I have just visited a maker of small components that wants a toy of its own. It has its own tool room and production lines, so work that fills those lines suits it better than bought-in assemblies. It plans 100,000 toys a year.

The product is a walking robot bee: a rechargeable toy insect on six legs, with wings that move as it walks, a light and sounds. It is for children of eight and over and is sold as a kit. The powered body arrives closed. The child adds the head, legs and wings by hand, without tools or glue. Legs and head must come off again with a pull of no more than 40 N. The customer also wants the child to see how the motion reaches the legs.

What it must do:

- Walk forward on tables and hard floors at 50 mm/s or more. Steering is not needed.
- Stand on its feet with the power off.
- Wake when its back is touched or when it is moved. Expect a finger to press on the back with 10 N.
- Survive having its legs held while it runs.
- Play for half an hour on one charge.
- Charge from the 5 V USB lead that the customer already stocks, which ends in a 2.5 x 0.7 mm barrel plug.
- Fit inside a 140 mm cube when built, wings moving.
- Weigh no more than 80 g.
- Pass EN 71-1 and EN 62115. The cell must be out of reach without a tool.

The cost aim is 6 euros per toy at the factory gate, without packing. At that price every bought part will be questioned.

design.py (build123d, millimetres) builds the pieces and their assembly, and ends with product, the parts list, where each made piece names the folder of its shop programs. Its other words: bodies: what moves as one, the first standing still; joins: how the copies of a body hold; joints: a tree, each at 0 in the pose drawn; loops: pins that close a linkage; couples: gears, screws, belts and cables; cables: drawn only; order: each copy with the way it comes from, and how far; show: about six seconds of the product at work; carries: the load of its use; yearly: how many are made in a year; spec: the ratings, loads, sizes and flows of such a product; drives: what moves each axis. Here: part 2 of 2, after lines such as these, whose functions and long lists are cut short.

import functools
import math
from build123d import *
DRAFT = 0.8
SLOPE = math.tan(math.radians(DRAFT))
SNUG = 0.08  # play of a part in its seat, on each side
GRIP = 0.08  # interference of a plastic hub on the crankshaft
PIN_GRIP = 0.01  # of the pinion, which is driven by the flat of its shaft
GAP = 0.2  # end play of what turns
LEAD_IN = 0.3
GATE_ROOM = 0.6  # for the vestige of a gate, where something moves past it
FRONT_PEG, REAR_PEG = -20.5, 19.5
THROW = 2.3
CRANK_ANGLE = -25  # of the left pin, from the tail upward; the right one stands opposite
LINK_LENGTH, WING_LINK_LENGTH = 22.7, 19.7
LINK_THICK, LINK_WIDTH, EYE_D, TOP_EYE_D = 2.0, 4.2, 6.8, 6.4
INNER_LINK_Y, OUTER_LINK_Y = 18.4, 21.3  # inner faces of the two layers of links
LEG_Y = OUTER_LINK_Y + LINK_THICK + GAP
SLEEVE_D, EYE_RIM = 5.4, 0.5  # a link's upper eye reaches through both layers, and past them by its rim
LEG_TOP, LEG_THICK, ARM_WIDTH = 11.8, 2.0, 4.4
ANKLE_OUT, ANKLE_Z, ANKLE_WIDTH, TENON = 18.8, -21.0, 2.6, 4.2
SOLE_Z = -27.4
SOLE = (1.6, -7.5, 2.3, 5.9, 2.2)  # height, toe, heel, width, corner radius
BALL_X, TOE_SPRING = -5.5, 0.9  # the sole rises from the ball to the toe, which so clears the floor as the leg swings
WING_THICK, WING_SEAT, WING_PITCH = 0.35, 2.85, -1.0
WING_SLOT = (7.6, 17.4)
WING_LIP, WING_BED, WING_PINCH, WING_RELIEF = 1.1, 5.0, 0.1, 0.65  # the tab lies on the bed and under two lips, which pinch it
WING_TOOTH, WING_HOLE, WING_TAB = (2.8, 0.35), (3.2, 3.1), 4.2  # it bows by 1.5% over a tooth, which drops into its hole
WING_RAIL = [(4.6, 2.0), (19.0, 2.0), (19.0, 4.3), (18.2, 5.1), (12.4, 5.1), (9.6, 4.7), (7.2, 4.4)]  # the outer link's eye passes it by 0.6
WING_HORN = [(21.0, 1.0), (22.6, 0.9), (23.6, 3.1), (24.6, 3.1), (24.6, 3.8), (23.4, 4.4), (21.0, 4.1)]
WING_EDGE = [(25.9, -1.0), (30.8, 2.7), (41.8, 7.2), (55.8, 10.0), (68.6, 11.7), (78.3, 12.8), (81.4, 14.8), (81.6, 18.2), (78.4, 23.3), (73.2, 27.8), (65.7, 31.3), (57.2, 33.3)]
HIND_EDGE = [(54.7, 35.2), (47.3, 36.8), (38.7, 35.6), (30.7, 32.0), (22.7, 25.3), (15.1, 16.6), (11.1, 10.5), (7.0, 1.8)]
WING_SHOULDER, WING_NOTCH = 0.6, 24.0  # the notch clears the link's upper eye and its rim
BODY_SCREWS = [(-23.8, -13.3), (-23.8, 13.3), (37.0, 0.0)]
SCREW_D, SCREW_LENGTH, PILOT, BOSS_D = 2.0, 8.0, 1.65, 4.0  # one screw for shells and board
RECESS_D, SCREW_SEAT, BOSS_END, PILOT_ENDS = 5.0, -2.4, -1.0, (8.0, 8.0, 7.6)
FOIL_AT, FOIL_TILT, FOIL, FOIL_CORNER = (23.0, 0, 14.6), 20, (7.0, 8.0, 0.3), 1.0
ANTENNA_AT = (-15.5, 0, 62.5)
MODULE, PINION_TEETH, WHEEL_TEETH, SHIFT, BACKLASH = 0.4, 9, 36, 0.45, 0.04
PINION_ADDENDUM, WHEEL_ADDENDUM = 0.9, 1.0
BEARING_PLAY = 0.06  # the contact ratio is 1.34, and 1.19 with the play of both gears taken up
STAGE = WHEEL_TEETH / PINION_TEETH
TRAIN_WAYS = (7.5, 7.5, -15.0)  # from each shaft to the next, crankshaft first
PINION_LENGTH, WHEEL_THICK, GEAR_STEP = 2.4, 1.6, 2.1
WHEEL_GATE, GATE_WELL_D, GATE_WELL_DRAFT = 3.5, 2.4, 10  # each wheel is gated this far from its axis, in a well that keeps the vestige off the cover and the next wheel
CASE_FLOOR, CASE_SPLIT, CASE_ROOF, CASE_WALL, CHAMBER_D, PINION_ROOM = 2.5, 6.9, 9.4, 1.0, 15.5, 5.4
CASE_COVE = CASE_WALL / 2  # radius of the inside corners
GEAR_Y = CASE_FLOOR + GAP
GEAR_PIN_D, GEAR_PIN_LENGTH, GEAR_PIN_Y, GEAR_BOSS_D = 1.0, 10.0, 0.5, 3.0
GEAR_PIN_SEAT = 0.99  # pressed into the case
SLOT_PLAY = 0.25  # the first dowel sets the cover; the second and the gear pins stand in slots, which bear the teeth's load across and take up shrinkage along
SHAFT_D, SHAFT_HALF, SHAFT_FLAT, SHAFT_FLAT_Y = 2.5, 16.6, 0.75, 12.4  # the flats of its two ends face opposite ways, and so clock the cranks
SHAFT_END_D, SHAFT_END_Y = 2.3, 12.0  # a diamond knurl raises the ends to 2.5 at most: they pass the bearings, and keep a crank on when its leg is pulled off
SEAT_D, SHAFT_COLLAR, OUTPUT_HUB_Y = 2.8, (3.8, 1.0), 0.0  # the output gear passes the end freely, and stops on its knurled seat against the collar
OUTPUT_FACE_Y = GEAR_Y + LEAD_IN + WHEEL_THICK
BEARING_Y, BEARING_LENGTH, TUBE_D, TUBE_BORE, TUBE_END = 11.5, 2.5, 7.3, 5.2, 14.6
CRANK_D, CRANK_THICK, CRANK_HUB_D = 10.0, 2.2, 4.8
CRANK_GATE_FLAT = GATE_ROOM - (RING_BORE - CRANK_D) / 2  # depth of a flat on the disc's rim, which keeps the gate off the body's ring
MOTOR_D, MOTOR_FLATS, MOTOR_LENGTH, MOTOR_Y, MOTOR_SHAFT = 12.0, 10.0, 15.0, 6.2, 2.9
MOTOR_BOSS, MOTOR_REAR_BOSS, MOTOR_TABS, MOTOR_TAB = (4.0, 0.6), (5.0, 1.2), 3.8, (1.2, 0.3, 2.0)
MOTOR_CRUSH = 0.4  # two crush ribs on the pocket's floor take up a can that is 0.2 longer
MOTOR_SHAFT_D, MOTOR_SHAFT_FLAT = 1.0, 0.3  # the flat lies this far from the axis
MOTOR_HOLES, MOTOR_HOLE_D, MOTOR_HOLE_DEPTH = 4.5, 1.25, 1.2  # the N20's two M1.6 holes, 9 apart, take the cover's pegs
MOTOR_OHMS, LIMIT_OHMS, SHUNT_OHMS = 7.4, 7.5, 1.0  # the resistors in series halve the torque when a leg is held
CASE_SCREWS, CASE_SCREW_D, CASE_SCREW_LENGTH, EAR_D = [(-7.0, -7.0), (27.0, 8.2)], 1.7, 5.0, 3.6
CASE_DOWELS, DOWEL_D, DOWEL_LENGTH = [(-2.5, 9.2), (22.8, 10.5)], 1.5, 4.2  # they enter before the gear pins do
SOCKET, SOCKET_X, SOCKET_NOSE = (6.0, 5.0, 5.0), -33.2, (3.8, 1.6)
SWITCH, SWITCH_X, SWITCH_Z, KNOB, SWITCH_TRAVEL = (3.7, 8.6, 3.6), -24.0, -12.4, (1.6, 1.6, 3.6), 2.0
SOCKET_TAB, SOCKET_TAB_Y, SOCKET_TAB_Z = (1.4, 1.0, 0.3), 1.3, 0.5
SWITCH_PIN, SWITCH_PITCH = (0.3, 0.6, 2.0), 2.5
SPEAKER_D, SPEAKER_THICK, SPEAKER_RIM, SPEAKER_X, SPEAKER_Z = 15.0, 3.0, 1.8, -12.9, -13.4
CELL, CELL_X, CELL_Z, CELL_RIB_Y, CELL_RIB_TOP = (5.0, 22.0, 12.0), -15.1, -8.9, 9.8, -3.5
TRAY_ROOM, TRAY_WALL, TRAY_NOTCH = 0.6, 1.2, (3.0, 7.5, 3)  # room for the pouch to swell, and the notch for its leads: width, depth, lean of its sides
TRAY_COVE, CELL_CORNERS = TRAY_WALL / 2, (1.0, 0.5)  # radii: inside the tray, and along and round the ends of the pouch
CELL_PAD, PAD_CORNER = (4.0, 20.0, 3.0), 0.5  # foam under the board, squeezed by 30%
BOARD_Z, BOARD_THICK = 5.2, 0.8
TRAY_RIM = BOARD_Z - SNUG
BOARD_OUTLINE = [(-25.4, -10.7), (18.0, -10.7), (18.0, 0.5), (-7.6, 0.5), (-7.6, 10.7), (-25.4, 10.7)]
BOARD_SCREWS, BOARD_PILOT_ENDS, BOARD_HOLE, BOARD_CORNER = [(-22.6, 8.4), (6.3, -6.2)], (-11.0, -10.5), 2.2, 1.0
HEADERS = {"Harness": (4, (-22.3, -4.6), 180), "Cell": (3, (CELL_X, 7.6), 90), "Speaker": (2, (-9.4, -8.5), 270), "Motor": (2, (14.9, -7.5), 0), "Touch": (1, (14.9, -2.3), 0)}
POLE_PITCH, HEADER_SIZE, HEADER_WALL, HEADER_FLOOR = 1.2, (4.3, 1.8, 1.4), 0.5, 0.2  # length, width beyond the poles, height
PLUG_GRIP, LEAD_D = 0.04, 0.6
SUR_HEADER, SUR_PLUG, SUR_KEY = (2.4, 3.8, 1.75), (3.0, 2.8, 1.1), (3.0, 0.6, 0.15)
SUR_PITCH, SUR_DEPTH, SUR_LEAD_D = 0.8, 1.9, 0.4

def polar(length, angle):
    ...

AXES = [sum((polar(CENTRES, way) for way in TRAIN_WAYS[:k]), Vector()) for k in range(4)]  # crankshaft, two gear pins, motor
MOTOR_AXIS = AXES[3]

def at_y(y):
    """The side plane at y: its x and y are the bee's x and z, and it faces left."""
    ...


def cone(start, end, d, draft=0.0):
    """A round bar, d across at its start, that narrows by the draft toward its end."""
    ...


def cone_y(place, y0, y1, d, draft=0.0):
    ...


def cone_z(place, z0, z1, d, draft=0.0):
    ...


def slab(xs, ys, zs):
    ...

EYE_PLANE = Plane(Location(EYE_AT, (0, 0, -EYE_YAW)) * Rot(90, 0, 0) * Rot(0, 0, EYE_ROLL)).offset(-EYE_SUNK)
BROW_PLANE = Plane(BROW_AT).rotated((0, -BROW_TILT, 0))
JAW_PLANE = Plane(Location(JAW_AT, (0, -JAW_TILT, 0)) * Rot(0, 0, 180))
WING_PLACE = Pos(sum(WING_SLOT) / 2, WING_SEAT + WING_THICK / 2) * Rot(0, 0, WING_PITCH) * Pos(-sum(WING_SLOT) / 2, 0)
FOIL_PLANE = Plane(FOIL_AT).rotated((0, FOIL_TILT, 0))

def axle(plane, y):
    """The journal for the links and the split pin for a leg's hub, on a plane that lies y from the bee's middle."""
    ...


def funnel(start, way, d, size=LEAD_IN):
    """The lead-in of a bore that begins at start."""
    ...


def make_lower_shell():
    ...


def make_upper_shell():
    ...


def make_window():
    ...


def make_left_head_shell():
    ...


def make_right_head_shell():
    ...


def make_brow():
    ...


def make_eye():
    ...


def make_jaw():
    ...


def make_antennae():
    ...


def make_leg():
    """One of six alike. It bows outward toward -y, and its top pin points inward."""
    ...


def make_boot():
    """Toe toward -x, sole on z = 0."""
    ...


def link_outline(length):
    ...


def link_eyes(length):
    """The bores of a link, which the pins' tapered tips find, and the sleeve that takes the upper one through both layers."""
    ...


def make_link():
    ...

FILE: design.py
def make_right_wing_link():
    """The wing's tab slides in flat from -z, over the bed and its tooth and under the two lips."""
    start, end = WING_SLOT
    length, face, spacer = end - start, LINK_THICK / 2, OUTER_LINK_Y - INNER_LINK_Y - LINK_THICK - GAP
    bed, lip = -WING_THICK / 2, WING_THICK / 2 - WING_PINCH
    slot = WING_PLACE * Pos((start + end) / 2, 0)
    section = Plane(slot * Plane.ZY.location)
    bores, sleeve = link_eyes(WING_LINK_LENGTH)
    with BuildPart() as link:
        with BuildSketch():
            add(link_outline(WING_LINK_LENGTH))
            Polygon(*WING_RAIL, align=None)
            Polygon(*WING_HORN, align=None)
            with Locations(slot * Pos(0, bed)):
                RectangleRounded(length - 2 * WING_LIP, WING_THICK + WING_RELIEF, 0.3, align=(Align.CENTER, Align.MIN), mode=Mode.SUBTRACT)
            with Locations(*[slot * Pos(s * (length + WING_BED) / 4, lip) for s in (-1, 1)]):
                Rectangle((length - WING_BED) / 2, WING_THICK + WING_RELIEF, align=(Align.CENTER, Align.MAX), mode=Mode.SUBTRACT)
        extrude(amount=face, both=True)
        with BuildSketch(section):
            Polygon((-face, bed - LEAD_IN), (GAP - face / 2, bed), (GAP - face / 2, lip), (-face, lip + LEAD_IN + GAP), align=None)
        extrude(amount=length / 2, both=True, mode=Mode.SUBTRACT)
        with BuildSketch(section):
            Polygon((-face, bed - LEAD_IN), (face, bed - LEAD_IN), (face, bed + WING_TOOTH[1]), (0, bed + WING_TOOTH[1]), align=None)
        extrude(amount=WING_TOOTH[0] / 2, both=True)
        add([sleeve, cone_z((0, 0), face, face + spacer, EYE_D - GAP)])
        add(bores, mode=Mode.SUBTRACT)
    return link.part


def make_left_wing_link():
    with BuildPart() as link:
        add(make_right_wing_link())
        mirror(about=Plane.XY, mode=Mode.REPLACE)
    return link.part


def wing_outline():
    """Along the link, and outward from its middle. The link is held between the tab's shoulders and the edge of its hole."""
    start, end = WING_SLOT[0] + SNUG, WING_SLOT[1] - SNUG
    face, rim = LINK_THICK / 2 + SNUG, LINK_THICK / 2 + EYE_RIM + LEAD_IN
    with BuildSketch() as outline:
        with BuildLine():
            Spline(*WING_EDGE)
            Spline(WING_EDGE[-1], *HIND_EDGE)
            Polyline(HIND_EDGE[-1], (HIND_EDGE[-1][0], face), (start, face), (start, 1.5 - WING_TAB), (start + 0.6, -WING_TAB), (end - 0.6, -WING_TAB),
                     (end, 1.5 - WING_TAB), (end, face), (end + WING_SHOULDER, face), (end + WING_SHOULDER + LEAD_IN, rim), (WING_NOTCH, rim), (WING_NOTCH, -face), WING_EDGE[0])
        make_face()
        with Locations(((start + end) / 2, -face)):
            Rectangle(*WING_HOLE, align=(Align.CENTER, Align.MIN), mode=Mode.SUBTRACT)
    return outline.sketch


def make_wing():
    with BuildPart() as wing:
        extrude(wing_outline(), WING_THICK / 2, both=True)
    return wing.part


def make_crank():
    """Along z from the hub's end; the pin stands on +x, and its slit is upright when the middle leg stands."""
    face = INNER_LINK_Y - GAP
    hub = face - CRANK_THICK - BEARING_Y - GAP
    with BuildPart() as crank:
        with BuildSketch():
            Circle(CRANK_HUB_D / 2)
        extrude(amount=hub)
        with BuildSketch(Plane.XY.offset(hub)):
            Circle(CRANK_D / 2)
        extrude(amount=CRANK_THICK)
        chamfer(crank.edges().filter_by(GeomType.CIRCLE).group_by(Axis.Z)[-1], GAP)
        split(bisect_by=Plane.XZ.offset(CRANK_D / 2 - CRANK_GATE_FLAT), keep=Keep.BOTTOM)
        pin, slit = axle(Plane((THROW, 0, hub + CRANK_THICK), x_dir=(0, 1, 0)), face)
        add(pin)
        add([slit, crank_bore()], mode=Mode.SUBTRACT)
    return crank.part


def crank_bore():
    """Round at its mouth, then flat on the pin's side; the shaft's end stops on its floor."""
    depth, flat = SHAFT_HALF - BEARING_Y - GAP, SHAFT_FLAT_Y - BEARING_Y
    with BuildPart() as bore:
        add(cone_z((0, 0), 0, depth, SHAFT_END_D - GRIP))
        with BuildSketch(Plane.XZ):
            Polygon((SHAFT_FLAT, flat + 0.5), (SHAFT_END_D / 2, flat), (SHAFT_END_D / 2, depth), (SHAFT_FLAT, depth), align=None)
        extrude(amount=SHAFT_D, both=True, mode=Mode.SUBTRACT)
        add(funnel((0, 0, 0), (0, 0, 1), SHAFT_END_D - GRIP))
    return bore.part


def shaft_profile():
    """Radius and z, from the right end to the left one."""
    r, tip, seat, collar = SHAFT_D / 2, SHAFT_END_D / 2, SEAT_D / 2, SHAFT_COLLAR[0] / 2
    stop, back = -OUTPUT_HUB_Y, SHAFT_COLLAR[1] - OUTPUT_HUB_Y
    end = [(r, SHAFT_END_Y - LEAD_IN), (tip, SHAFT_END_Y), (tip, SHAFT_HALF - LEAD_IN), (tip - LEAD_IN, SHAFT_HALF), (0, SHAFT_HALF)]
    return [*[(x, -z) for x, z in end[::-1]], (r, -OUTPUT_FACE_Y), (seat, LEAD_IN - OUTPUT_FACE_Y), (seat, stop), (collar, stop),
            (collar, back), (r, back + LEAD_IN), *end]


def make_crankshaft():
    """Its z points to the bee's left. Knurled under the output gear and the cranks."""
    with BuildPart() as shaft:
        with BuildSketch(Plane.XZ):
            Polygon(*shaft_profile(), align=None)
        revolve(axis=Axis.Z)
        add([slab((s * SHAFT_FLAT, s * SHAFT_D), (-SHAFT_D, SHAFT_D), (s * SHAFT_FLAT_Y, s * SHAFT_HALF)) for s in (-1, 1)], mode=Mode.SUBTRACT)
    return shaft.part


def toothed(teeth, shift, addendum):
    """An involute outline with a tooth on +x."""
    pitch, angle = MODULE * teeth / 2, math.radians(20)
    base, root, tip = pitch * math.cos(angle), pitch + MODULE * (shift - 1.25), pitch + MODULE * (shift + addendum)
    thick = MODULE * (math.pi / 2 + 2 * shift * math.tan(angle)) - BACKLASH

    def half(r):
        roll = math.acos(min(base / r, 1))
        return math.degrees(thick / (2 * pitch) + math.tan(angle) - angle - math.tan(roll) + roll)

    low = max(base, root)
    radii = [low + (tip - low) * f for f in (0, 0.15, 0.5, 1)]
    step, foot = 360 / teeth, half(low)
    tooth = [Edge.make_spline([polar(r, s * half(r)) for r in radii]) for s in (-1, 1)]
    tooth += [Edge.make_line(polar(root, s * foot), polar(low, s * foot)) for s in (-1, 1)]
    tooth += [Edge.make_three_point_arc(polar(r, a), polar(r, (a + b) / 2), polar(r, b)) for r, a, b in ((tip, -half(tip), half(tip)), (root, foot, step - foot))]
    return Face(Wire([edge.rotate(Axis.Z, k * step) for k in range(teeth) for edge in tooth]))


def make_pinion():
    with BuildPart() as pinion:
        extrude(toothed(PINION_TEETH, SHIFT, PINION_ADDENDUM), GEAR_STEP, dir=(0, 0, 1))
        with BuildSketch():
            Circle((MOTOR_SHAFT_D - PIN_GRIP) / 2)
            split(bisect_by=Plane.YZ.offset(MOTOR_SHAFT_FLAT), keep=Keep.BOTTOM)
        extrude(amount=GEAR_STEP, mode=Mode.SUBTRACT)
        add(funnel((0, 0, GEAR_STEP), (0, 0, -1), MOTOR_SHAFT_D - PIN_GRIP), mode=Mode.SUBTRACT)
    return pinion.part


def gate_well():
    """The hollow round the gate, in a wheel's face on z = 0."""
    return cone_z((WHEEL_GATE, 0), 0, GATE_ROOM, GATE_WELL_D, GATE_WELL_DRAFT)


def make_compound_gear():
    with BuildPart() as gear:
        extrude(toothed(WHEEL_TEETH, -SHIFT, WHEEL_ADDENDUM), WHEEL_THICK, dir=(0, 0, 1))
        extrude(toothed(PINION_TEETH, SHIFT, PINION_ADDENDUM), WHEEL_THICK + PINION_LENGTH, dir=(0, 0, 1))
        Hole((GEAR_PIN_D + BEARING_PLAY) / 2)
        add(funnel((0, 0, WHEEL_THICK + PINION_LENGTH), (0, 0, -1), GEAR_PIN_D + BEARING_PLAY), mode=Mode.SUBTRACT)
        add(gate_well(), mode=Mode.SUBTRACT)
    return gear.part


def make_output_gear():
    with BuildPart() as gear:
        extrude(toothed(WHEEL_TEETH, -SHIFT, WHEEL_ADDENDUM), WHEEL_THICK, dir=(0, 0, 1))
        with BuildSketch():
            Circle(CRANK_HUB_D / 2)
        extrude(amount=OUTPUT_FACE_Y - OUTPUT_HUB_Y)
        Hole((SEAT_D - GRIP) / 2)
        add(funnel((0, 0, OUTPUT_FACE_Y - OUTPUT_HUB_Y), (0, 0, -1), SEAT_D - GRIP), mode=Mode.SUBTRACT)
        add(gate_well(), mode=Mode.SUBTRACT)
    return gear.part


def motor_prism(y0, y1, grow, taper=0.0):
    """The motor's flat-sided can, grown all round, from y0 toward y1."""
    plane = Plane((MOTOR_AXIS.X, y0, MOTOR_AXIS.Y), x_dir=(1, 0, 0), z_dir=(0, 1, 0))
    with BuildPart() as prism:
        with BuildSketch(plane) as section:
            Circle(MOTOR_D / 2 + grow)
            Rectangle(MOTOR_FLATS + 2 * grow, 2 * MOTOR_D, mode=Mode.INTERSECT)
            fillet(section.vertices(), 2 * CASE_COVE + grow)
        extrude(amount=y1 - y0)
        if taper:
            draft(prism.faces().sort_by(Axis.Y)[1:-1], plane, -taper)
    return prism.solid()


def mouth_y(place, y, way, d, size=LEAD_IN):
    """The lead-in of a bore along y."""
    x, z = tuple(place)[:2]
    return funnel((x, y, z), (0, way, 0), d, size)


def slot_y(place, y0, y1, d, way, draft=0.0):
    """A short slot with a lead-in at y0, for a pin of diameter d; its length lies along the heading way."""
    x, z = tuple(place)[:2]
    mouth = Plane((x, y0, z), x_dir=(polar(1, way).X, 0, polar(1, way).Y), z_dir=(0, y1 - y0, 0))
    with BuildPart() as slot:
        for grow, depth, taper in ((0, abs(y1 - y0), draft), (2 * LEAD_IN, LEAD_IN + SNUG, 45)):
            with BuildSketch(mouth):
                SlotOverall(d + SLOT_PLAY + grow, d + BEARING_PLAY + grow)
            extrude(amount=depth, taper=taper)
    return slot.part


def round_floor(tub, radius):
    """A tub of the gear case, or the room in it, with the edge round its floor rounded."""
    return tub.fillet(radius, tub.faces().sort_by(Axis.Y)[0].edges())


def make_gear_case():
    """The left half: a tub for the gears, a pocket for the motor, and the left bearing."""
    back, under, bearing = MOTOR_Y - MOTOR_LENGTH - MOTOR_CRUSH, CASE_FLOOR - CASE_WALL, SHAFT_D + BEARING_PLAY
    with BuildPart() as case:
        add([round_floor(cone_y(axis, under, CASE_SPLIT, CHAMBER_D + 2 * CASE_WALL, -DRAFT), CASE_COVE + CASE_WALL) for axis in AXES[:3]])
        add(round_floor(motor_prism(back - CASE_WALL, CASE_SPLIT, SNUG + CASE_WALL, DRAFT), CASE_COVE + CASE_WALL))
        add([cone_y(place, under - 0.8, CASE_SPLIT, EAR_D, -DRAFT) for place in CASE_SCREWS])
        add([cone_y(place, under, CASE_SPLIT, EAR_D - GAP, -DRAFT) for place in CASE_DOWELS])
        add(cone_y(AXES[0], -TUBE_END, under, TUBE_D - SNUG, -DRAFT))
        add([cone_y(axis, GEAR_PIN_Y - CASE_WALL, under, GEAR_BOSS_D) for axis in AXES[1:3]])
        fillet([edge for edge in case.edges().filter_by_position(Axis.Y, under - GAP, under + GAP) if edge.is_closed], CASE_COVE)
        add([round_floor(cone_y(axis, CASE_FLOOR, CASE_SPLIT, CHAMBER_D, -DRAFT), CASE_COVE) for axis in AXES[:3]], mode=Mode.SUBTRACT)
        add(round_floor(motor_prism(back, CASE_SPLIT, SNUG, DRAFT), CASE_COVE), mode=Mode.SUBTRACT)
        add(cone_y(AXES[2], CASE_FLOOR, CASE_FLOOR + GEAR_STEP, GEAR_BOSS_D - 0.2))
        fillet(case.edges(Select.LAST).filter_by(GeomType.CIRCLE).sort_by(Axis.Y)[0], CASE_COVE)
        add([round_floor(cone_y(AXES[0], BEARING_LENGTH - BEARING_Y, CASE_FLOOR, TUBE_BORE, -DRAFT), CASE_COVE), cone_y(AXES[0], -BEARING_Y, -TUBE_END, TUBE_BORE, -DRAFT),
             cone_y(AXES[0], -TUBE_END, 0, bearing), mouth_y(AXES[0], BEARING_LENGTH - BEARING_Y, -1, bearing, 0.4)], mode=Mode.SUBTRACT)
        for axis, top in zip(AXES[1:3], (CASE_FLOOR, CASE_FLOOR + GEAR_STEP)):
            add([cone_y(axis, GEAR_PIN_Y, top, GEAR_PIN_SEAT), mouth_y(axis, top, -1, GEAR_PIN_SEAT)], mode=Mode.SUBTRACT)
        first, second = (Vector(place) for place in CASE_DOWELS)
        add([cone_y(first, CASE_SPLIT, CASE_FLOOR, DOWEL_D + BEARING_PLAY, 0.5), mouth_y(first, CASE_SPLIT, -1, DOWEL_D + BEARING_PLAY)], mode=Mode.SUBTRACT)
        add(slot_y(second, CASE_SPLIT, CASE_FLOOR, DOWEL_D, heading(first, second), 0.5), mode=Mode.SUBTRACT)
        add([cone_y(place, under + 0.3, CASE_SPLIT, 0.75 * CASE_SCREW_D, -DRAFT) for place in CASE_SCREWS], mode=Mode.SUBTRACT)
        # The pocket's floor: an opening for the motor's rear boss and tabs, and the crush ribs
        with BuildSketch(at_y(back)):
            with Locations(tuple(MOTOR_AXIS)[:2]):
                Circle(MOTOR_REAR_BOSS[0] / 2 + LEAD_IN)
                SlotCenterToCenter(2 * MOTOR_TABS, 2.6, rotation=90)
        extrude(amount=CASE_WALL, mode=Mode.SUBTRACT)
        with BuildSketch(Plane.XY.offset(MOTOR_AXIS.Y)):
            with Locations(*[(MOTOR_AXIS.X + s * MOTOR_TABS, back) for s in (-1, 1)]):
                Trapezoid(0.8, MOTOR_CRUSH, 55, align=(Align.CENTER, Align.MIN))
        extrude(amount=1.5, both=True)
    return case.part


def make_gear_cover():
    """The right half: it shuts the tub, holds the motor and the pins' ends, and has the right bearing."""
    face, roof, pin_end = CASE_SPLIT + CASE_WALL, CASE_ROOF + CASE_WALL + 0.1, GEAR_PIN_Y + GEAR_PIN_LENGTH + GAP
    thrust, bearing = GEAR_Y + GEAR_STEP + PINION_LENGTH + WHEEL_THICK + GAP, SHAFT_D + BEARING_PLAY
    with BuildPart() as cover:
        add([cone_y(axis, CASE_SPLIT, face, CHAMBER_D + 2 * CASE_WALL + 0.1) for axis in AXES[:3]])
        add(motor_prism(CASE_SPLIT, face, SNUG + CASE_WALL + GAP))
        add([cone_y(place, CASE_SPLIT, face, EAR_D + 0.2) for place in CASE_SCREWS])
        add([cone_y(place, CASE_SPLIT, face, EAR_D) for place in CASE_DOWELS])
        add([cone_y(AXES[2], face, roof, CHAMBER_D + 2 * CASE_WALL - 0.2, 1), cone_y(MOTOR_AXIS, face, roof + GATE_ROOM, PINION_ROOM + 2 * CASE_WALL, 1)])
        add(cone_y(AXES[0], TUBE_END, face, TUBE_D - SNUG, -DRAFT))
        add([cone_y(axis, face, pin_end + CASE_WALL, GEAR_BOSS_D, 1) for axis in AXES[1:3]])
        # Dowels for the case, and pegs for the motor
        add([cone_y(place, CASE_SPLIT, CASE_SPLIT - DOWEL_LENGTH, DOWEL_D, 0.5) for place in CASE_DOWELS])
        chamfer(cover.edges().group_by(Axis.Y)[0], LEAD_IN)
        for place in (MOTOR_AXIS + Vector(0, s * MOTOR_HOLES) for s in (-1, 1)):
            nose, d = MOTOR_Y - MOTOR_HOLE_DEPTH / 2, MOTOR_HOLE_D - BEARING_PLAY
            add([cone_y(place, CASE_SPLIT, MOTOR_Y, 2), cone_y(place, MOTOR_Y, nose, d), cone_y(place, nose, MOTOR_Y - MOTOR_HOLE_DEPTH + GAP, d, 35)])
        add([cone_y(AXES[2], CASE_SPLIT, CASE_ROOF, CHAMBER_D - 0.1, 1), cone_y(MOTOR_AXIS, CASE_SPLIT, CASE_ROOF + GATE_ROOM, PINION_ROOM, 1)], mode=Mode.SUBTRACT)
        add(cone_y(AXES[2], CASE_ROOF, thrust, GEAR_BOSS_D))
        add([cone_y(AXES[0], BEARING_Y, TUBE_END, TUBE_BORE, -DRAFT), cone_y(AXES[0], CASE_SPLIT, TUBE_END, bearing),
             cone_y(AXES[0], BEARING_Y - BEARING_LENGTH, CASE_SPLIT, TUBE_BORE, -DRAFT), mouth_y(AXES[0], BEARING_Y - BEARING_LENGTH, 1, bearing, 0.4)], mode=Mode.SUBTRACT)
        add([slot_y(axis, start, pin_end, GEAR_PIN_D, TRAIN_WAYS[1]) for axis, start in zip(AXES[1:3], (CASE_SPLIT, thrust))], mode=Mode.SUBTRACT)
        add([cone_y(place, CASE_SPLIT, face, CASE_SCREW_D + GAP) for place in CASE_SCREWS], mode=Mode.SUBTRACT)
    return cover.part


def tray_notch():
    """Its back leans like its sides, and lies just outside the tray's wall."""
    wide, deep, lean = TRAY_NOTCH
    with BuildPart() as notch:
        with BuildSketch(Plane((CELL_X, (CELL[1] + TRAY_ROOM) / 2 + TRAY_WALL + GAP, TRAY_RIM - deep))):
            Rectangle(wide, 2 * TRAY_WALL, align=(Align.CENTER, Align.MAX))
        extrude(amount=deep + 1, taper=-lean)
    return notch.part


def tray_tub(grow):
    """The room in the cell's tray with its corners rounded, grown all round."""
    floor = CELL_Z - grow
    with BuildPart() as tub:
        with BuildSketch(Plane((CELL_X, 0, floor))):
            Rectangle(*(size + TRAY_ROOM + 2 * grow * (1 - SLOPE) for size in CELL[:2]))
        extrude(amount=TRAY_RIM - floor, taper=-DRAFT)
        fillet(tub.edges().filter_by_position(Axis.Z, floor - GAP, TRAY_RIM - GAP), TRAY_COVE + grow)
    return tub.part


def make_cell_tray():
    """A closed bed for the pouch, over the speaker; the board is its lid."""
    with BuildPart() as tray:
        add(tray_tub(TRAY_WALL))
        add([tray_tub(0), tray_notch()], mode=Mode.SUBTRACT)
    return tray.part


def make_cell_pad():
    with BuildPart() as pad:
        with BuildSketch():
            RectangleRounded(*CELL_PAD[:2], PAD_CORNER)
        extrude(amount=CELL_PAD[2])
    return pad.part


def make_board():
    with BuildPart() as board:
        with BuildSketch() as outline:
            Polygon(*BOARD_OUTLINE, align=None)
            fillet(outline.vertices(), BOARD_CORNER)
            with Locations(*BOARD_SCREWS):
                Circle(BOARD_HOLE / 2, mode=Mode.SUBTRACT)
        extrude(amount=BOARD_THICK)
    return board.part


def make_touch_plate():
    with BuildPart() as plate:
        with BuildSketch():
            RectangleRounded(*FOIL[:2], FOIL_CORNER)
        extrude(amount=FOIL[2])
    return plate.part


def make_motor():
    """Along z, front face on z = 0, tabs at the back."""
    with BuildPart() as motor:
        with BuildSketch():
            Circle(MOTOR_D / 2)
            Rectangle(MOTOR_FLATS, MOTOR_D + 1, mode=Mode.INTERSECT)
        extrude(amount=-MOTOR_LENGTH)
        add([cone_z((0, 0), 0, MOTOR_BOSS[1], MOTOR_BOSS[0]), cone_z((0, 0), -MOTOR_LENGTH, -MOTOR_LENGTH - MOTOR_REAR_BOSS[1], MOTOR_REAR_BOSS[0])])
        with BuildSketch(Plane.XY.offset(-MOTOR_LENGTH)):
            with Locations((0, MOTOR_TABS), (0, -MOTOR_TABS)):
                Rectangle(*MOTOR_TAB[:2])
        extrude(amount=-MOTOR_TAB[2])
        add(cone_z((0, 0), 1, 1 - MOTOR_LENGTH, MOTOR_SHAFT_D + 0.05), mode=Mode.SUBTRACT)
        add([cone_z((0, s * MOTOR_HOLES), 0, -MOTOR_HOLE_DEPTH, MOTOR_HOLE_D) for s in (-1, 1)], mode=Mode.SUBTRACT)
    return motor.part


def make_motor_shaft():
    with BuildPart() as shaft:
        with BuildSketch(Plane.XY.offset(MOTOR_SHAFT)):
            Circle(MOTOR_SHAFT_D / 2)
        extrude(amount=1.1 - MOTOR_SHAFT - MOTOR_LENGTH)
        chamfer(shaft.edges().sort_by(Axis.Z)[-1], 0.1)
        add(slab((MOTOR_SHAFT_FLAT, 1), (-1, 1), (MOTOR_SHAFT - GEAR_STEP, MOTOR_SHAFT)), mode=Mode.SUBTRACT)
    return shaft.part


def make_gear_pin():
    with BuildPart() as pin:
        Cylinder(GEAR_PIN_D / 2, GEAR_PIN_LENGTH, align=(Align.CENTER, Align.CENTER, Align.MIN))
        chamfer(pin.edges().filter_by(GeomType.CIRCLE), 0.1)
    return pin.part


def make_screw(d, length):
    """A pan-head screw for plastics, with a cross recess."""
    r, head = d / 2, 0.83 * d
    with BuildPart() as screw:
        with BuildSketch(Plane.XZ):
            Polygon((0, -length), (0.2 * r, -length), (r, 0.8 * d - length), (r, 0), (1.9 * r, 0), (1.9 * r, 0.48 * d), (1.3 * r, head), (0, head), align=None)
        revolve(axis=Axis.Z)
        with BuildSketch(Plane.XY.offset(head)):
            Rectangle(d, d / 4)
            Rectangle(d / 4, d)
        extrude(amount=-head / 2, mode=Mode.SUBTRACT)
    return screw.part


def make_socket():
    """For a barrel plug 2.5 x 0.7; the mouth points to -x."""
    with BuildPart() as socket:
        Box(*SOCKET, align=(Align.MIN, Align.CENTER, Align.CENTER))
        add(cone((0, 0, 0), (-SOCKET_NOSE[1], 0, 0), SOCKET_NOSE[0]))
        add(cone((-SOCKET_NOSE[1], 0, 0), (SOCKET[0] - 1, 0, 0), 2.7), mode=Mode.SUBTRACT)
        add(cone((-0.6, 0, 0), (SOCKET[0] - 1, 0, 0), 0.65))
        with Locations(*[(SOCKET[0], s * SOCKET_TAB_Y, SOCKET_TAB_Z) for s in (-1, 1)]):
            Box(*SOCKET_TAB, align=(Align.MIN, Align.CENTER, Align.CENTER))
    return socket.part


def make_switch():
    """The knob comes out of the face on z = 0."""
    with BuildPart() as switch:
        Box(*SWITCH, align=(Align.CENTER, Align.CENTER, Align.MIN))
        with Locations(*[(0, k * SWITCH_PITCH, SWITCH[2]) for k in (-1, 0, 1)]):
            Box(*SWITCH_PIN, align=(Align.CENTER, Align.CENTER, Align.MIN))
        Box(KNOB[0] + 0.1, KNOB[1] + SWITCH_TRAVEL, 2, mode=Mode.SUBTRACT)
        with Locations((0, 0, 1.5)):
            Box(KNOB[0] + 0.9, KNOB[1] + SWITCH_TRAVEL + 2, 1.1, mode=Mode.SUBTRACT)
    return switch.part


def make_switch_knob():
    with BuildPart() as knob:
        with Locations((0, 0, 1.5)):
            Box(KNOB[0] + 0.8, KNOB[1] + 2, 1)
            Box(KNOB[0], KNOB[1], KNOB[2] + 1.5, align=(Align.CENTER, Align.CENTER, Align.MAX))
    return knob.part

def make_speaker():
    """The cone faces down."""
    with BuildPart() as speaker:
        with BuildSketch(Plane.XZ):
            r = SPEAKER_D / 2
            Polygon((0, 0.2), (2.5, 0.9), (r - 1.2, 0.3), (r - 1.2, 0), (r, 0), (r, SPEAKER_RIM), (4, SPEAKER_RIM), (4, SPEAKER_THICK), (0, SPEAKER_THICK), align=None)
        revolve(axis=Axis.Z)
    return speaker.part


def make_cell():
    with BuildPart() as cell:
        Box(*CELL, align=(Align.CENTER, Align.CENTER, Align.MIN))
        fillet(cell.edges().filter_by(Axis.Y), CELL_CORNERS[0])
        fillet(cell.faces().filter_by(Axis.Y).edges(), CELL_CORNERS[1])
    return cell.part


def make_plug(poles, grip=PLUG_GRIP):
    """The leads leave toward +x; the lugs at that end key it in its header."""
    length, margin, height = HEADER_SIZE
    with BuildPart() as plug:
        with BuildSketch(Plane.XY.offset(HEADER_FLOOR)):
            width = poles * POLE_PITCH + margin - 2 * HEADER_WALL + grip
            with Locations((length / 2, 0)):
                Rectangle(length - HEADER_WALL, width, align=(Align.MAX, Align.CENTER))
            with Locations((length / 4, 0)):
                Rectangle(0.8, width + HEADER_WALL)
        extrude(amount=height - HEADER_FLOOR)
    return plug.part


def make_header(poles):
    length, margin, height = HEADER_SIZE
    room = make_plug(poles, 0)
    with BuildPart() as header:
        Box(length, poles * POLE_PITCH + margin, height, align=(Align.CENTER, Align.CENTER, Align.MIN))
        add(room, mode=Mode.SUBTRACT)
    return header.part


def make_speaker_plug(grip=PLUG_GRIP):
    """The leads leave toward +x; the rib on top keys it in its header."""
    (length, width, height), nose = SUR_PLUG, SUR_HEADER[0] / 2 - SUR_DEPTH
    with BuildPart() as plug:
        with Locations((nose, 0, HEADER_FLOOR)):
            Box(length, width + grip, height, align=(Align.MIN, Align.CENTER, Align.MIN))
        with Locations((nose, 0, HEADER_FLOOR + height)):
            Box(*SUR_KEY, align=(Align.MIN, Align.CENTER, Align.MIN))
    return plug.part


def make_speaker_header():
    room = make_speaker_plug(0)
    with BuildPart() as header:
        Box(*SUR_HEADER, align=(Align.CENTER, Align.CENTER, Align.MIN))
        add(room, mode=Mode.SUBTRACT)
    return header.part


def header_place(name):
    _, place, way = HEADERS[name]
    return Pos(*place, BOARD_Z + BOARD_THICK) * Rot(0, 0, way)


def knee(a, reach_a, b, reach_b):
    """The upper of the two points that lie at these distances from a and b."""
    span = (b - a).length
    along, way = (reach_a ** 2 - reach_b ** 2 + span ** 2) / (2 * span), (b - a) / span
    across = Vector(-way.Y, way.X) * math.sqrt(reach_a ** 2 - along ** 2)
    return max(a + way * along + across, a + way * along - across, key=lambda p: p.Y)


def heading(a, b):
    return math.degrees(math.atan2(b.Y - a.Y, b.X - a.X))


def linkage(side):
    """Hub and top pin of the front, middle and rear leg on the left (-1) or right (1), seen from the left."""
    pin, front, rear = polar(-side * THROW, CRANK_ANGLE), Vector(FRONT_PEG, 0), Vector(REAR_PEG, 0)
    return [(front, knee(front, LEG_TOP, pin, LINK_LENGTH)), (pin, knee(pin, LEG_TOP, front, LINK_LENGTH)), (rear, knee(rear, LEG_TOP, pin, WING_LINK_LENGTH))]


SIDES = {"left": -1, "right": 1}
LEGS = [(side, hub, top) for side in SIDES.values() for hub, top in linkage(side)]
# The crankshaft's height: the lowest toe, ball or heel stands on the floor
HEIGHT = -min(hub.Y + ((SOLE_Z + z) * (top - hub).Y - x * (top - hub).X) / LEG_TOP for _, hub, top in LEGS for x, z in ((SOLE[1], TOE_SPRING), (BALL_X, 0), (SOLE[2], 0)))
BODY = Pos(0, 0, HEIGHT)


def on_side(point, y, angle=0.0):
    """A place in the side plane at y, turned as seen from the left; the piece's z points left."""
    return BODY * at_y(y).location * Pos(*tuple(point)[:2]) * Rot(0, 0, angle)


def leg_frame(side, hub, top):
    return BODY * Pos(hub.X, side * LEG_Y, hub.Y) * Rot(0, 90 - heading(hub, top), 0)


def link_place(side, layer, start, end):
    return on_side(start, side * (layer + LINK_THICK / 2), heading(start, end))


def gear_turns():
    """The angle of each shaft, crankshaft first, at which a pinion's tooth stands in its wheel's gap."""
    turns = [CRANK_ANGLE]
    for way in TRAIN_WAYS:
        turns.append(way + 180 + 180 / PINION_TEETH + (way - turns[-1]) * STAGE)
    return turns


if __name__ == "__main__":
    leg, boot, link, wing, crank = make_leg(), make_boot(), make_link(), make_wing(), make_crank()
    eye, gear, gear_pin = make_eye(), make_compound_gear(), make_gear_pin()
    screw, case_screw = make_screw(SCREW_D, SCREW_LENGTH), make_screw(CASE_SCREW_D, CASE_SCREW_LENGTH)
    turns, over = gear_turns(), Rot(180, 0, 0)
    gear_face = GEAR_Y + PINION_LENGTH + WHEEL_THICK
    right_eye = Plane((EYE_PLANE.origin.X, -EYE_PLANE.origin.Y, EYE_PLANE.origin.Z), *[(v.X, -v.Y, v.Z) for v in (EYE_PLANE.x_dir, EYE_PLANE.z_dir)])
    wing_links = {side: link_place(side, OUTER_LINK_Y, linkage(side)[1][0], linkage(side)[2][1]) for side in SIDES.values()}
    assembly = Compound(children=[
        BODY * make_lower_shell(),  # Lower shell-1
        BODY * make_upper_shell(),  # Upper shell-1
        BODY * make_window(),  # Light window-1
        BODY * make_left_head_shell(),  # Left head shell-1
        BODY * make_right_head_shell(),  # Right head shell-1
        BODY * BROW_PLANE.location * make_brow(),  # Brow-1
        *[BODY * plane.location * eye for plane in (EYE_PLANE, right_eye)],  # Eye
        BODY * JAW_PLANE.location * make_jaw(),  # Jaw-1
        BODY * Pos(ANTENNA_AT) * make_antennae(),  # Antennae-1
        *[leg_frame(side, hub, top) * Rot(0, 0, 90 + 90 * side) * leg for side, hub, top in LEGS],  # Leg
        *[leg_frame(side, hub, top) * Pos(0, side * ANKLE_OUT, SOLE_Z) * boot for side, hub, top in LEGS],  # Boot
        *[link_place(side, INNER_LINK_Y, linkage(side)[1][0], linkage(side)[0][1]) * Rot(90 + 90 * side, 0, 0) * link for side in SIDES.values()],  # Link
        *[link_place(side, OUTER_LINK_Y, linkage(side)[0][0], linkage(side)[1][1]) * Rot(90 - 90 * side, 0, 0) * link for side in SIDES.values()],  # Link
        wing_links[-1] * make_left_wing_link(),  # Left wing link-1
        wing_links[1] * make_right_wing_link(),  # Right wing link-1
        *[place * WING_PLACE * Rot(-90 * side, 0, 0) * wing for side, place in wing_links.items()],  # Wing
        on_side(AXES[0], -BEARING_Y - GAP, CRANK_ANGLE) * crank,  # Crank-1
        on_side(AXES[0], BEARING_Y + GAP, CRANK_ANGLE + 180) * over * crank,  # Crank-2
        on_side(AXES[0], 0, CRANK_ANGLE) * make_crankshaft(),  # Crankshaft-1
        on_side(AXES[0], OUTPUT_FACE_Y, turns[0]) * make_output_gear(),  # Output gear-1
        *[on_side(AXES[k], gear_face + (k - 1) * GEAR_STEP, turns[k]) * gear for k in (1, 2)],  # Compound gear
        *[on_side(AXES[k], GEAR_PIN_Y) * over * gear_pin for k in (1, 2)],  # Gear pin
        on_side(MOTOR_AXIS, MOTOR_Y + MOTOR_SHAFT, turns[3]) * make_pinion(),  # Pinion-1
        on_side(MOTOR_AXIS, MOTOR_Y) * over * make_motor(),  # Motor-1
        on_side(MOTOR_AXIS, MOTOR_Y, turns[3]) * over * make_motor_shaft(),  # Motor shaft-1
        BODY * make_gear_case(),  # Gear case-1
        BODY * make_gear_cover(),  # Gear cover-1
        *[on_side(place, CASE_SPLIT + CASE_WALL) * over * case_screw for place in CASE_SCREWS],  # Case screw
        BODY * Pos(0, 0, BOARD_Z) * make_board(),  # Board-1
        BODY * FOIL_PLANE.offset(-FOIL[2]).location * make_touch_plate(),  # Touch plate-1
        BODY * Pos(SOCKET_X, 0, 0) * make_socket(),  # Charging socket-1
        BODY * Pos(SWITCH_X, 0, SWITCH_Z) * make_switch(),  # Switch-1
        BODY * Pos(SWITCH_X, -SWITCH_TRAVEL / 2, SWITCH_Z) * make_switch_knob(),  # Switch knob-1
        BODY * Pos(SPEAKER_X, 0, SPEAKER_Z) * make_speaker(),  # Speaker-1
        BODY * Pos(CELL_X, 0, CELL_Z) * make_cell(),  # Cell-1
        BODY * make_cell_tray(),  # Cell tray-1
        BODY * Pos(CELL_X, 0, BOARD_Z - CELL_PAD[2]) * make_cell_pad(),  # Cell pad-1
        BODY * header_place("Harness") * make_header(HEADERS["Harness"][0]),  # Harness header-1
        BODY * header_place("Harness") * make_plug(HEADERS["Harness"][0]),  # Harness plug-1
        BODY * header_place("Cell") * make_header(HEADERS["Cell"][0]),  # Cell header-1
        BODY * header_place("Cell") * make_plug(HEADERS["Cell"][0]),  # Cell plug-1
        BODY * header_place("Speaker") * make_speaker_header(),  # Speaker header-1
        BODY * header_place("Speaker") * make_speaker_plug(),  # Speaker plug-1
        BODY * header_place("Motor") * make_header(HEADERS["Motor"][0]),  # Motor header-1
        BODY * header_place("Motor") * make_plug(HEADERS["Motor"][0]),  # Motor plug-1
        BODY * header_place("Touch") * make_header(HEADERS["Touch"][0]),  # Touch header-1
        BODY * header_place("Touch") * make_plug(HEADERS["Touch"][0]),  # Touch plug-1
        *[BODY * Pos(*place, SCREW_SEAT) * over * screw for place in BODY_SCREWS],  # Screw
        *[BODY * Pos(*place, BOARD_Z + BOARD_THICK) * screw for place in BOARD_SCREWS],  # Screw
    ])


WHITE, BLACK = "#f4f4f4 plastic", "#1c1c1e plastic"
MOTOR = "brushed DC motor N20, 3.7 V 0.5 W, 12000 rpm, D-cut shaft"
SLIDE_SWITCH = "slide switch SS12D00, 0.5 A"
RATIO = STAGE ** 3
MOTOR_TORQUE, MOTOR_STALL, MOTOR_RPM, EFFICIENCY = 0.0003, 0.0012, 12000, 0.7
VOLTS, RUN_AMPS = 3.7, 0.08
UP, DOWN, LEFT, RIGHT, REAR, FRONT = [0, 0, 1], [0, 0, -1], [0, -1, 0], [0, 1, 0], [1, 0, 0], [-1, 0, 0]


def made(name, material, finish, **more):
    return {name: {"folder": name.lower().replace(" ", "_"), "material": material, "finish": finish, **more}}


def spot(point, y):
    return [point.X, y, point.Y + HEIGHT]


def hinge(name, on, point, y, **more):
    return {"name": name, "type": "hinge", "on": on, "moves": name, "at": spot(point, y), "axis": LEFT, **more}


def put(copies, way, travel):
    return {"put": copies.split(", "), "from": list(way), "travel": travel}


bodies = {"body": ["Lower shell-1"], "crank": ["Crankshaft-1", "Output gear-1", "Crank-1", "Crank-2"], "second gear": ["Compound gear-1"],
          "first gear": ["Compound gear-2"], "rotor": ["Motor shaft-1", "Pinion-1"], "switch": ["Switch knob-1"]}
joints = [hinge("crank", "body", AXES[0], 0), hinge("second gear", "body", AXES[1], CASE_SPLIT - 2), hinge("first gear", "body", AXES[2], CASE_SPLIT),
          hinge("rotor", "body", MOTOR_AXIS, 0),
          {"name": "switch", "type": "slide", "on": "body", "moves": "switch", "at": [SWITCH_X, 0, HEIGHT + SWITCH_Z], "axis": RIGHT, "range": [0, SWITCH_TRAVEL]}]
loops, limb_joins, limb_steps = [], [], []
for n, (name, side) in enumerate(SIDES.items(), 1):
    front, pin, _ = (hub for hub, _ in linkage(side))
    inner, outer, hub = (side * (y + LINK_THICK / 2) for y in (INNER_LINK_Y, OUTER_LINK_Y, LEG_Y))
    legs, out, wing_link = [3 * n - 2, 3 * n - 1, 3 * n], [0, side, 0], f"{name.title()} wing link-1"
    # Each leg: what it rides on, the link at its top, and where that link's lower eye sits
    for k, which, carrier, peg, link_body, link_copy, eye_on, eye, y in (
            (legs[0], "front", "body", "Lower shell-1", "inner link", f"Link-{n}", "crank", pin, inner),
            (legs[1], "middle", "crank", f"Crank-{n}", "outer link", f"Link-{n + 2}", "body", front, outer),
            (legs[2], "rear", "body", "Lower shell-1", "wing", wing_link, "crank", pin, outer)):
        _, at, top = LEGS[k - 1]
        bodies |= {f"{name} {which} leg": [f"Leg-{k}", f"Boot-{k}"], f"{name} {link_body}": [link_copy]}
        joints += [hinge(f"{name} {which} leg", carrier, at, hub), hinge(f"{name} {link_body}", f"{name} {which} leg", top, y)]
        loops.append({"between": [eye_on, f"{name} {link_body}"], "at": spot(eye, y), "axis": LEFT})
        limb_joins += [[f"Boot-{k}", f"Leg-{k}", "press"], [f"Leg-{k}", peg, "snap"], [f"Leg-{k}", link_copy, "snap"]]
    bodies[f"{name} wing"].append(f"Wing-{n}")
    limb_joins.append([f"Wing-{n}", wing_link, "snap"])
    limb_steps += [put(f"Link-{n}", out, 20), put(f"Link-{n + 2}", out, 20),
                   {"group": f"wing {n}", "steps": [{"put": [wing_link]}, put(f"Wing-{n}", out, 10)]}, put(f"@wing {n}", out, 20)]
    for k in legs:
        _, at, top = LEGS[k - 1]
        limb_steps += [{"group": f"leg {k}", "steps": [{"put": [f"Leg-{k}"]}, put(f"Boot-{k}", ((at - top).X / LEG_TOP, 0, (at - top).Y / LEG_TOP), 8)]}, put(f"@leg {k}", out, 35)]


def lead(colour, plug, pole, *stations):
    """A wire from a pole of a plug, through places and headings, to a terminal."""
    poles, _, way = HEADERS[plug]
    end, pitch, d = (SUR_HEADER[0] / 2 - SUR_DEPTH + SUR_PLUG[0], SUR_PITCH, SUR_LEAD_D) if plug == "Speaker" else (HEADER_SIZE[0] / 2, POLE_PITCH, LEAD_D)
    start = header_place(plug) * Pos(end, (pole - (poles + 1) / 2) * pitch, (HEADER_SIZE[2] + HEADER_FLOOR) / 2)
    return {"d": d, "finish": f"{colour} plastic", "through": [["body", [x, y, z + HEIGHT], list(way)] for (x, y, z), way in ((start.position, polar(1, way)), *stations)]}


# Rails: VBUS, 5 V 0.05 A from the charging socket to the MCP73833, which charges the cell with 50 mA while its thermistor reads 5 to 45 C;
#   VBAT, 3.7 V from the cell (rated 0.9 A) through the resettable fuse F1 to the slide switch (0.5 A);
#   VCC, 3.7 V from the switch to all loads: 0.15 A in use, 0.42 A at most (full cell, motor starting or held, loudest sound, lamp).
# Motor: 0.08 A running, 0.26 A stalled, on transistor Q1 (5 A) with resistor R7 and diode D1, by the red and blue pair.
#   Controller pin 1 reads the shunt R8 and stops the motor after 0.5 s over 0.18 A, and while the charger is plugged in.
# Speaker: 0.13 A peak, on the bridge output of the voice chip U3 through R6, by the yellow pair.
# Touch plate: controller pin 7, by the green wire, whose loop lets it be plugged in before the back is shut. The lamp is on pin 8.
# Harness: the socket's red and black pair, and the orange pair of the switch, which cuts all loads and is on with its knob to the right.
# Cell: red, white (thermistor) and black.
# All are 30 AWG (the speaker's 32), and none crosses a joint. Each part comes with its leads and plug, which pass the board's edge; the cell is plugged in last.
tab_x, tab_y = MOTOR_AXIS.X - MOTOR_TAB[0] / 2, MOTOR_Y - MOTOR_LENGTH - MOTOR_TAB[2] + 2 * SNUG
cell_end, cell_top = CELL[1] / 2, CELL_Z + CELL[2]
cables = [
    *[lead(colour, "Harness", pole, ((-27.0, y, 4.2), (0, 0.5, -0.85)), ((SOCKET_X + SOCKET[0] + 0.9, s * SOCKET_TAB_Y, SOCKET_TAB_Z + SOCKET_TAB[2] / 2), (0.2, 0.4, -0.9)))
      for colour, pole, y, s in (("red", 1, -1.4, 1), ("black", 2, -3.2, -1))],
    *[lead("orange", "Harness", pole, ((-27.0, y, 4.3), DOWN), ((SWITCH_X, y + 1.5, -1.5), (0.4, 0.6, -0.7)),
           ((SWITCH_X, k * SWITCH_PITCH, SWITCH_Z + SWITCH[2] + SWITCH_PIN[2]), DOWN)) for pole, y, k in ((3, -5.2, 1), (4, -6.4, 0))],
    *[lead(colour, "Cell", pole, ((CELL_X + (2 - pole) * POLE_PITCH, cell_end + 3.5, 3.2), DOWN), ((CELL_X + (2 - pole) * 0.9, cell_end, cell_top - 3.5), LEFT))
      for pole, colour in enumerate(("red", "white", "black"), 1)],
    *[lead("yellow", "Speaker", pole, ((x, -13.0, 4.4), DOWN), ((x, -8.0, -3.0), (0, 0.7, -0.7)), ((SPEAKER_X + at.X, at.Y, SPEAKER_Z + SPEAKER_RIM), DOWN))
      for pole, x, at in ((1, -9.8, polar(5.8, -50)), (2, -8.8, polar(5.8, -15)))],
    lead("red", "Motor", 2, ((21.5, -9.6, 7.0), (0.5, -0.85, -0.2)), ((tab_x, tab_y, MOTOR_AXIS.Y + MOTOR_TABS), REAR)),
    lead("blue", "Motor", 1, ((20.2, -11.4, 4.0), (0.2, -0.2, -0.95)), ((tab_x, tab_y, MOTOR_AXIS.Y - MOTOR_TABS), REAR)),
    lead("green", "Touch", 1, ((19.6, -2.3, 9.0), UP), ((17.2, -3.2, 11.2), (-0.85, -0.5, 0)), ((9.0, -6.5, 11.0), FRONT), ((2.5, -6.5, 10.6), FRONT),
         ((-0.5, -3.5, 10.6), RIGHT), ((2.5, -0.5, 10.6), REAR), ((18.5, -0.5, 11.6), REAR), (FOIL_PLANE.from_local_coords((-1, -0.5, -FOIL[2])), FOIL_PLANE.z_dir)),
]

product = {
    "name": "Walking robot bee",
    "yearly": 100000,
    "pieces": {
        **made("Lower shell", "ABS", WHITE), **made("Upper shell", "ABS", WHITE), **made("Light window", "PC", "#35b6e0 plastic"),
        **made("Left head shell", "ABS", WHITE), **made("Right head shell", "ABS", WHITE), **made("Brow", "ABS", WHITE),
        **made("Eye", "ABS", BLACK), **made("Jaw", "ABS", BLACK), **made("Antennae", "TPU", BLACK),
        **made("Leg", "ABS", BLACK), **made("Boot", "TPU", BLACK), **made("Link", "acetal (POM)", BLACK),
        **made("Left wing link", "acetal (POM)", BLACK), **made("Right wing link", "acetal (POM)", BLACK),
        **made("Wing", "PET", "#bcd6de plastic", flexible=True), **made("Crank", "acetal (POM)", BLACK),
        **made("Crankshaft", "steel C45", "nickel"), **made("Output gear", "PA6", "#ece6d2 plastic"),
        **made("Compound gear", "acetal (POM)", "#f0f0ea plastic"), **made("Pinion", "PA6", "#ece6d2 plastic"),
        **made("Gear case", "ABS", "#8c9094 plastic"), **made("Gear cover", "ABS", "#8c9094 plastic"),
        **made("Board", "FR4", "green"), **made("Touch plate", "copper", "copper"),
        **made("Cell tray", "ABS", "#8c9094 plastic"), **made("Cell pad", "foam", "black foam"),
        **{f"{name} {half}": {"bought": f"JST SUR {half}, {poles}-pole, 0.5 A" if name == "Speaker" else f"JST ACH {half}, {poles}-pole, 2 A",
                              "material": "PBT-GF30", "finish": "#ece6d2 plastic", "grams": 0.02 * poles}
           for name, (poles, _, _) in HEADERS.items() for half in ("header", "plug")},
        "Gear pin": {"bought": f"ISO2338 {GEAR_PIN_D:g}x{GEAR_PIN_LENGTH:g}"},
        "Screw": {"bought": f"TAPPING {SCREW_D:g}x{SCREW_LENGTH:g}"},
        "Case screw": {"bought": f"TAPPING {CASE_SCREW_D:g}x{CASE_SCREW_LENGTH:g}"},
        "Motor": {"bought": MOTOR, "material": "steel", "finish": "zinc steel", "grams": 5.4},
        "Motor shaft": {"bought": MOTOR, "material": "steel", "finish": "steel", "grams": 0.1},
        "Charging socket": {"bought": "DC socket 2.5 x 0.7, 5 V 0.5 A", "material": "PBT-GF30", "finish": "black plastic", "grams": 0.4},
        "Switch": {"bought": SLIDE_SWITCH, "material": "steel", "finish": "zinc steel", "grams": 0.3},
        "Switch knob": {"bought": SLIDE_SWITCH, "material": "acetal (POM)", "finish": "black plastic", "grams": 0.05},
        "Speaker": {"bought": "speaker 15 mm, 8 ohm 1 W", "material": "steel", "finish": "blackened steel", "grams": 1.2},
        "Cell": {"bought": "lithium polymer cell 501220, 3.7 V 90 mAh, high-rate 10 C, with protection circuit and 10k thermistor on a third lead", "finish": "aluminium", "grams": 2.5},
    },
    "bodies": bodies,
    "joins": [["Output gear-1", "Crankshaft-1", "press"], ["Crank-1", "Crankshaft-1", "press"], ["Crank-2", "Crankshaft-1", "press"], ["Pinion-1", "Motor shaft-1", "press"],
              ["Left head shell-1", "Right head shell-1", "glue"], ["Left head shell-1", "Upper shell-1", "snap"], ["Right head shell-1", "Upper shell-1", "snap"],
              ["Brow-1", "Left head shell-1", "glue"], ["Brow-1", "Right head shell-1", "glue"], ["Eye-1", "Left head shell-1", "glue"], ["Eye-2", "Right head shell-1", "glue"],
              ["Light window-1", "Upper shell-1", "glue"], ["Touch plate-1", "Upper shell-1", "glue"],
              ["Speaker-1", "Lower shell-1", "glue"], ["Switch-1", "Lower shell-1", "glue"], ["Cell pad-1", "Board-1", "glue"],
              ["Gear pin-1", "Gear case-1", "press"], ["Gear pin-2", "Gear case-1", "press"],
              *[[f"{name} header-1", "Board-1", "solder"] for name in HEADERS], *[[f"{name} plug-1", f"{name} header-1", "press"] for name in HEADERS], *limb_joins],
    "joints": joints,
    "loops": loops,
    "couples": [{"follows": "second gear", "drive": "crank", "ratio": -STAGE, "between": ["Compound gear-1", "Output gear-1"]},
                {"follows": "first gear", "drive": "second gear", "ratio": -STAGE, "between": ["Compound gear-2", "Compound gear-1"]},
                {"follows": "rotor", "drive": "first gear", "ratio": -STAGE, "between": ["Pinion-1", "Compound gear-2"]}],
    "drives": [{"joint": "crank", "by": ["Motor-1", "Motor shaft-1"], "rated": round(MOTOR_TORQUE * RATIO * EFFICIENCY, 3),
                "peak": round(MOTOR_STALL * MOTOR_OHMS / (MOTOR_OHMS + LIMIT_OHMS + SHUNT_OHMS) * RATIO * EFFICIENCY, 3),
                "speed": round(MOTOR_RPM * (1 - RUN_AMPS * (LIMIT_OHMS + SHUNT_OHMS) / VOLTS) * 6 / RATIO)}],
    "carries": [{"on": ["Upper shell-1"], "newtons": 10}],  # a finger that presses on the touch sensor
    "cables": cables,
    "order": [
        {"put": ["Lower shell-1"]},
        put("Switch-1, Switch knob-1", UP, 25), put("Speaker-1", UP, 25), put("Cell tray-1", UP, 20), put("Cell-1", UP, 20), put("Charging socket-1", UP, 10),
        {"group": "gearbox", "steps": [
            {"put": ["Gear case-1"]}, put("Gear pin-1, Gear pin-2", RIGHT, 12),
            {"group": "shaft", "steps": [{"put": ["Crankshaft-1"]}, put("Output gear-1", RIGHT, 22)]}, put("@shaft", RIGHT, 30),
            put("Compound gear-1", RIGHT, 12),
            {"group": "motor", "steps": [{"put": ["Motor-1", "Motor shaft-1"]}, put("Pinion-1", RIGHT, 5)]}, put("@motor", RIGHT, 25),
            put("Compound gear-2", RIGHT, 12), put("Gear cover-1", RIGHT, 15), put("Case screw-1, Case screw-2", RIGHT, 10),
            put("Crank-1", LEFT, 10), put("Crank-2", RIGHT, 10)]},
        put("@gearbox", UP, 20),
        {"group": "board", "steps": [{"put": ["Board-1"]}, put(", ".join(f"{name} header-1" for name in HEADERS), UP, 5), put("Cell pad-1", DOWN, 5)]},
        put("@board", UP, 15), put("Screw-4, Screw-5", UP, 12),
        put("Speaker plug-1", LEFT, 5), put("Harness plug-1, Motor plug-1, Touch plug-1", UP, 5), put("Cell plug-1", UP, 5),
        {"group": "back", "steps": [{"put": ["Upper shell-1"]}, put("Light window-1", DOWN, 25), put("Touch plate-1", DOWN, 20)]},
        put("@back", UP, 20), put("Screw-1, Screw-2, Screw-3", DOWN, 24),
        {"group": "head", "steps": [
            {"put": ["Right head shell-1"]}, put("Antennae-1", LEFT, 40), put("Jaw-1", LEFT, 15), put("Left head shell-1", LEFT, 40),
            put("Brow-1", BROW_PLANE.z_dir, 20), put("Eye-1", EYE_PLANE.z_dir, 8), put("Eye-2", (EYE_PLANE.z_dir.X, -EYE_PLANE.z_dir.Y, 0), 8)]},
        put("@head", UP, 25),
        *limb_steps],
    "show": [{"move": {"switch": SWITCH_TRAVEL}, "seconds": 0.3}, {"light": True, "seconds": 0.4}, {"move": {"crank": 720}, "seconds": 2.3, "steady": True},
             {"move": {"crank": 2880}, "seconds": 3, "steady": True}],
    "spec": {"size": [118, None, 118], "grams": 60, "volts": VOLTS, "watts": 0.55, "run_hours": 0.5},
}
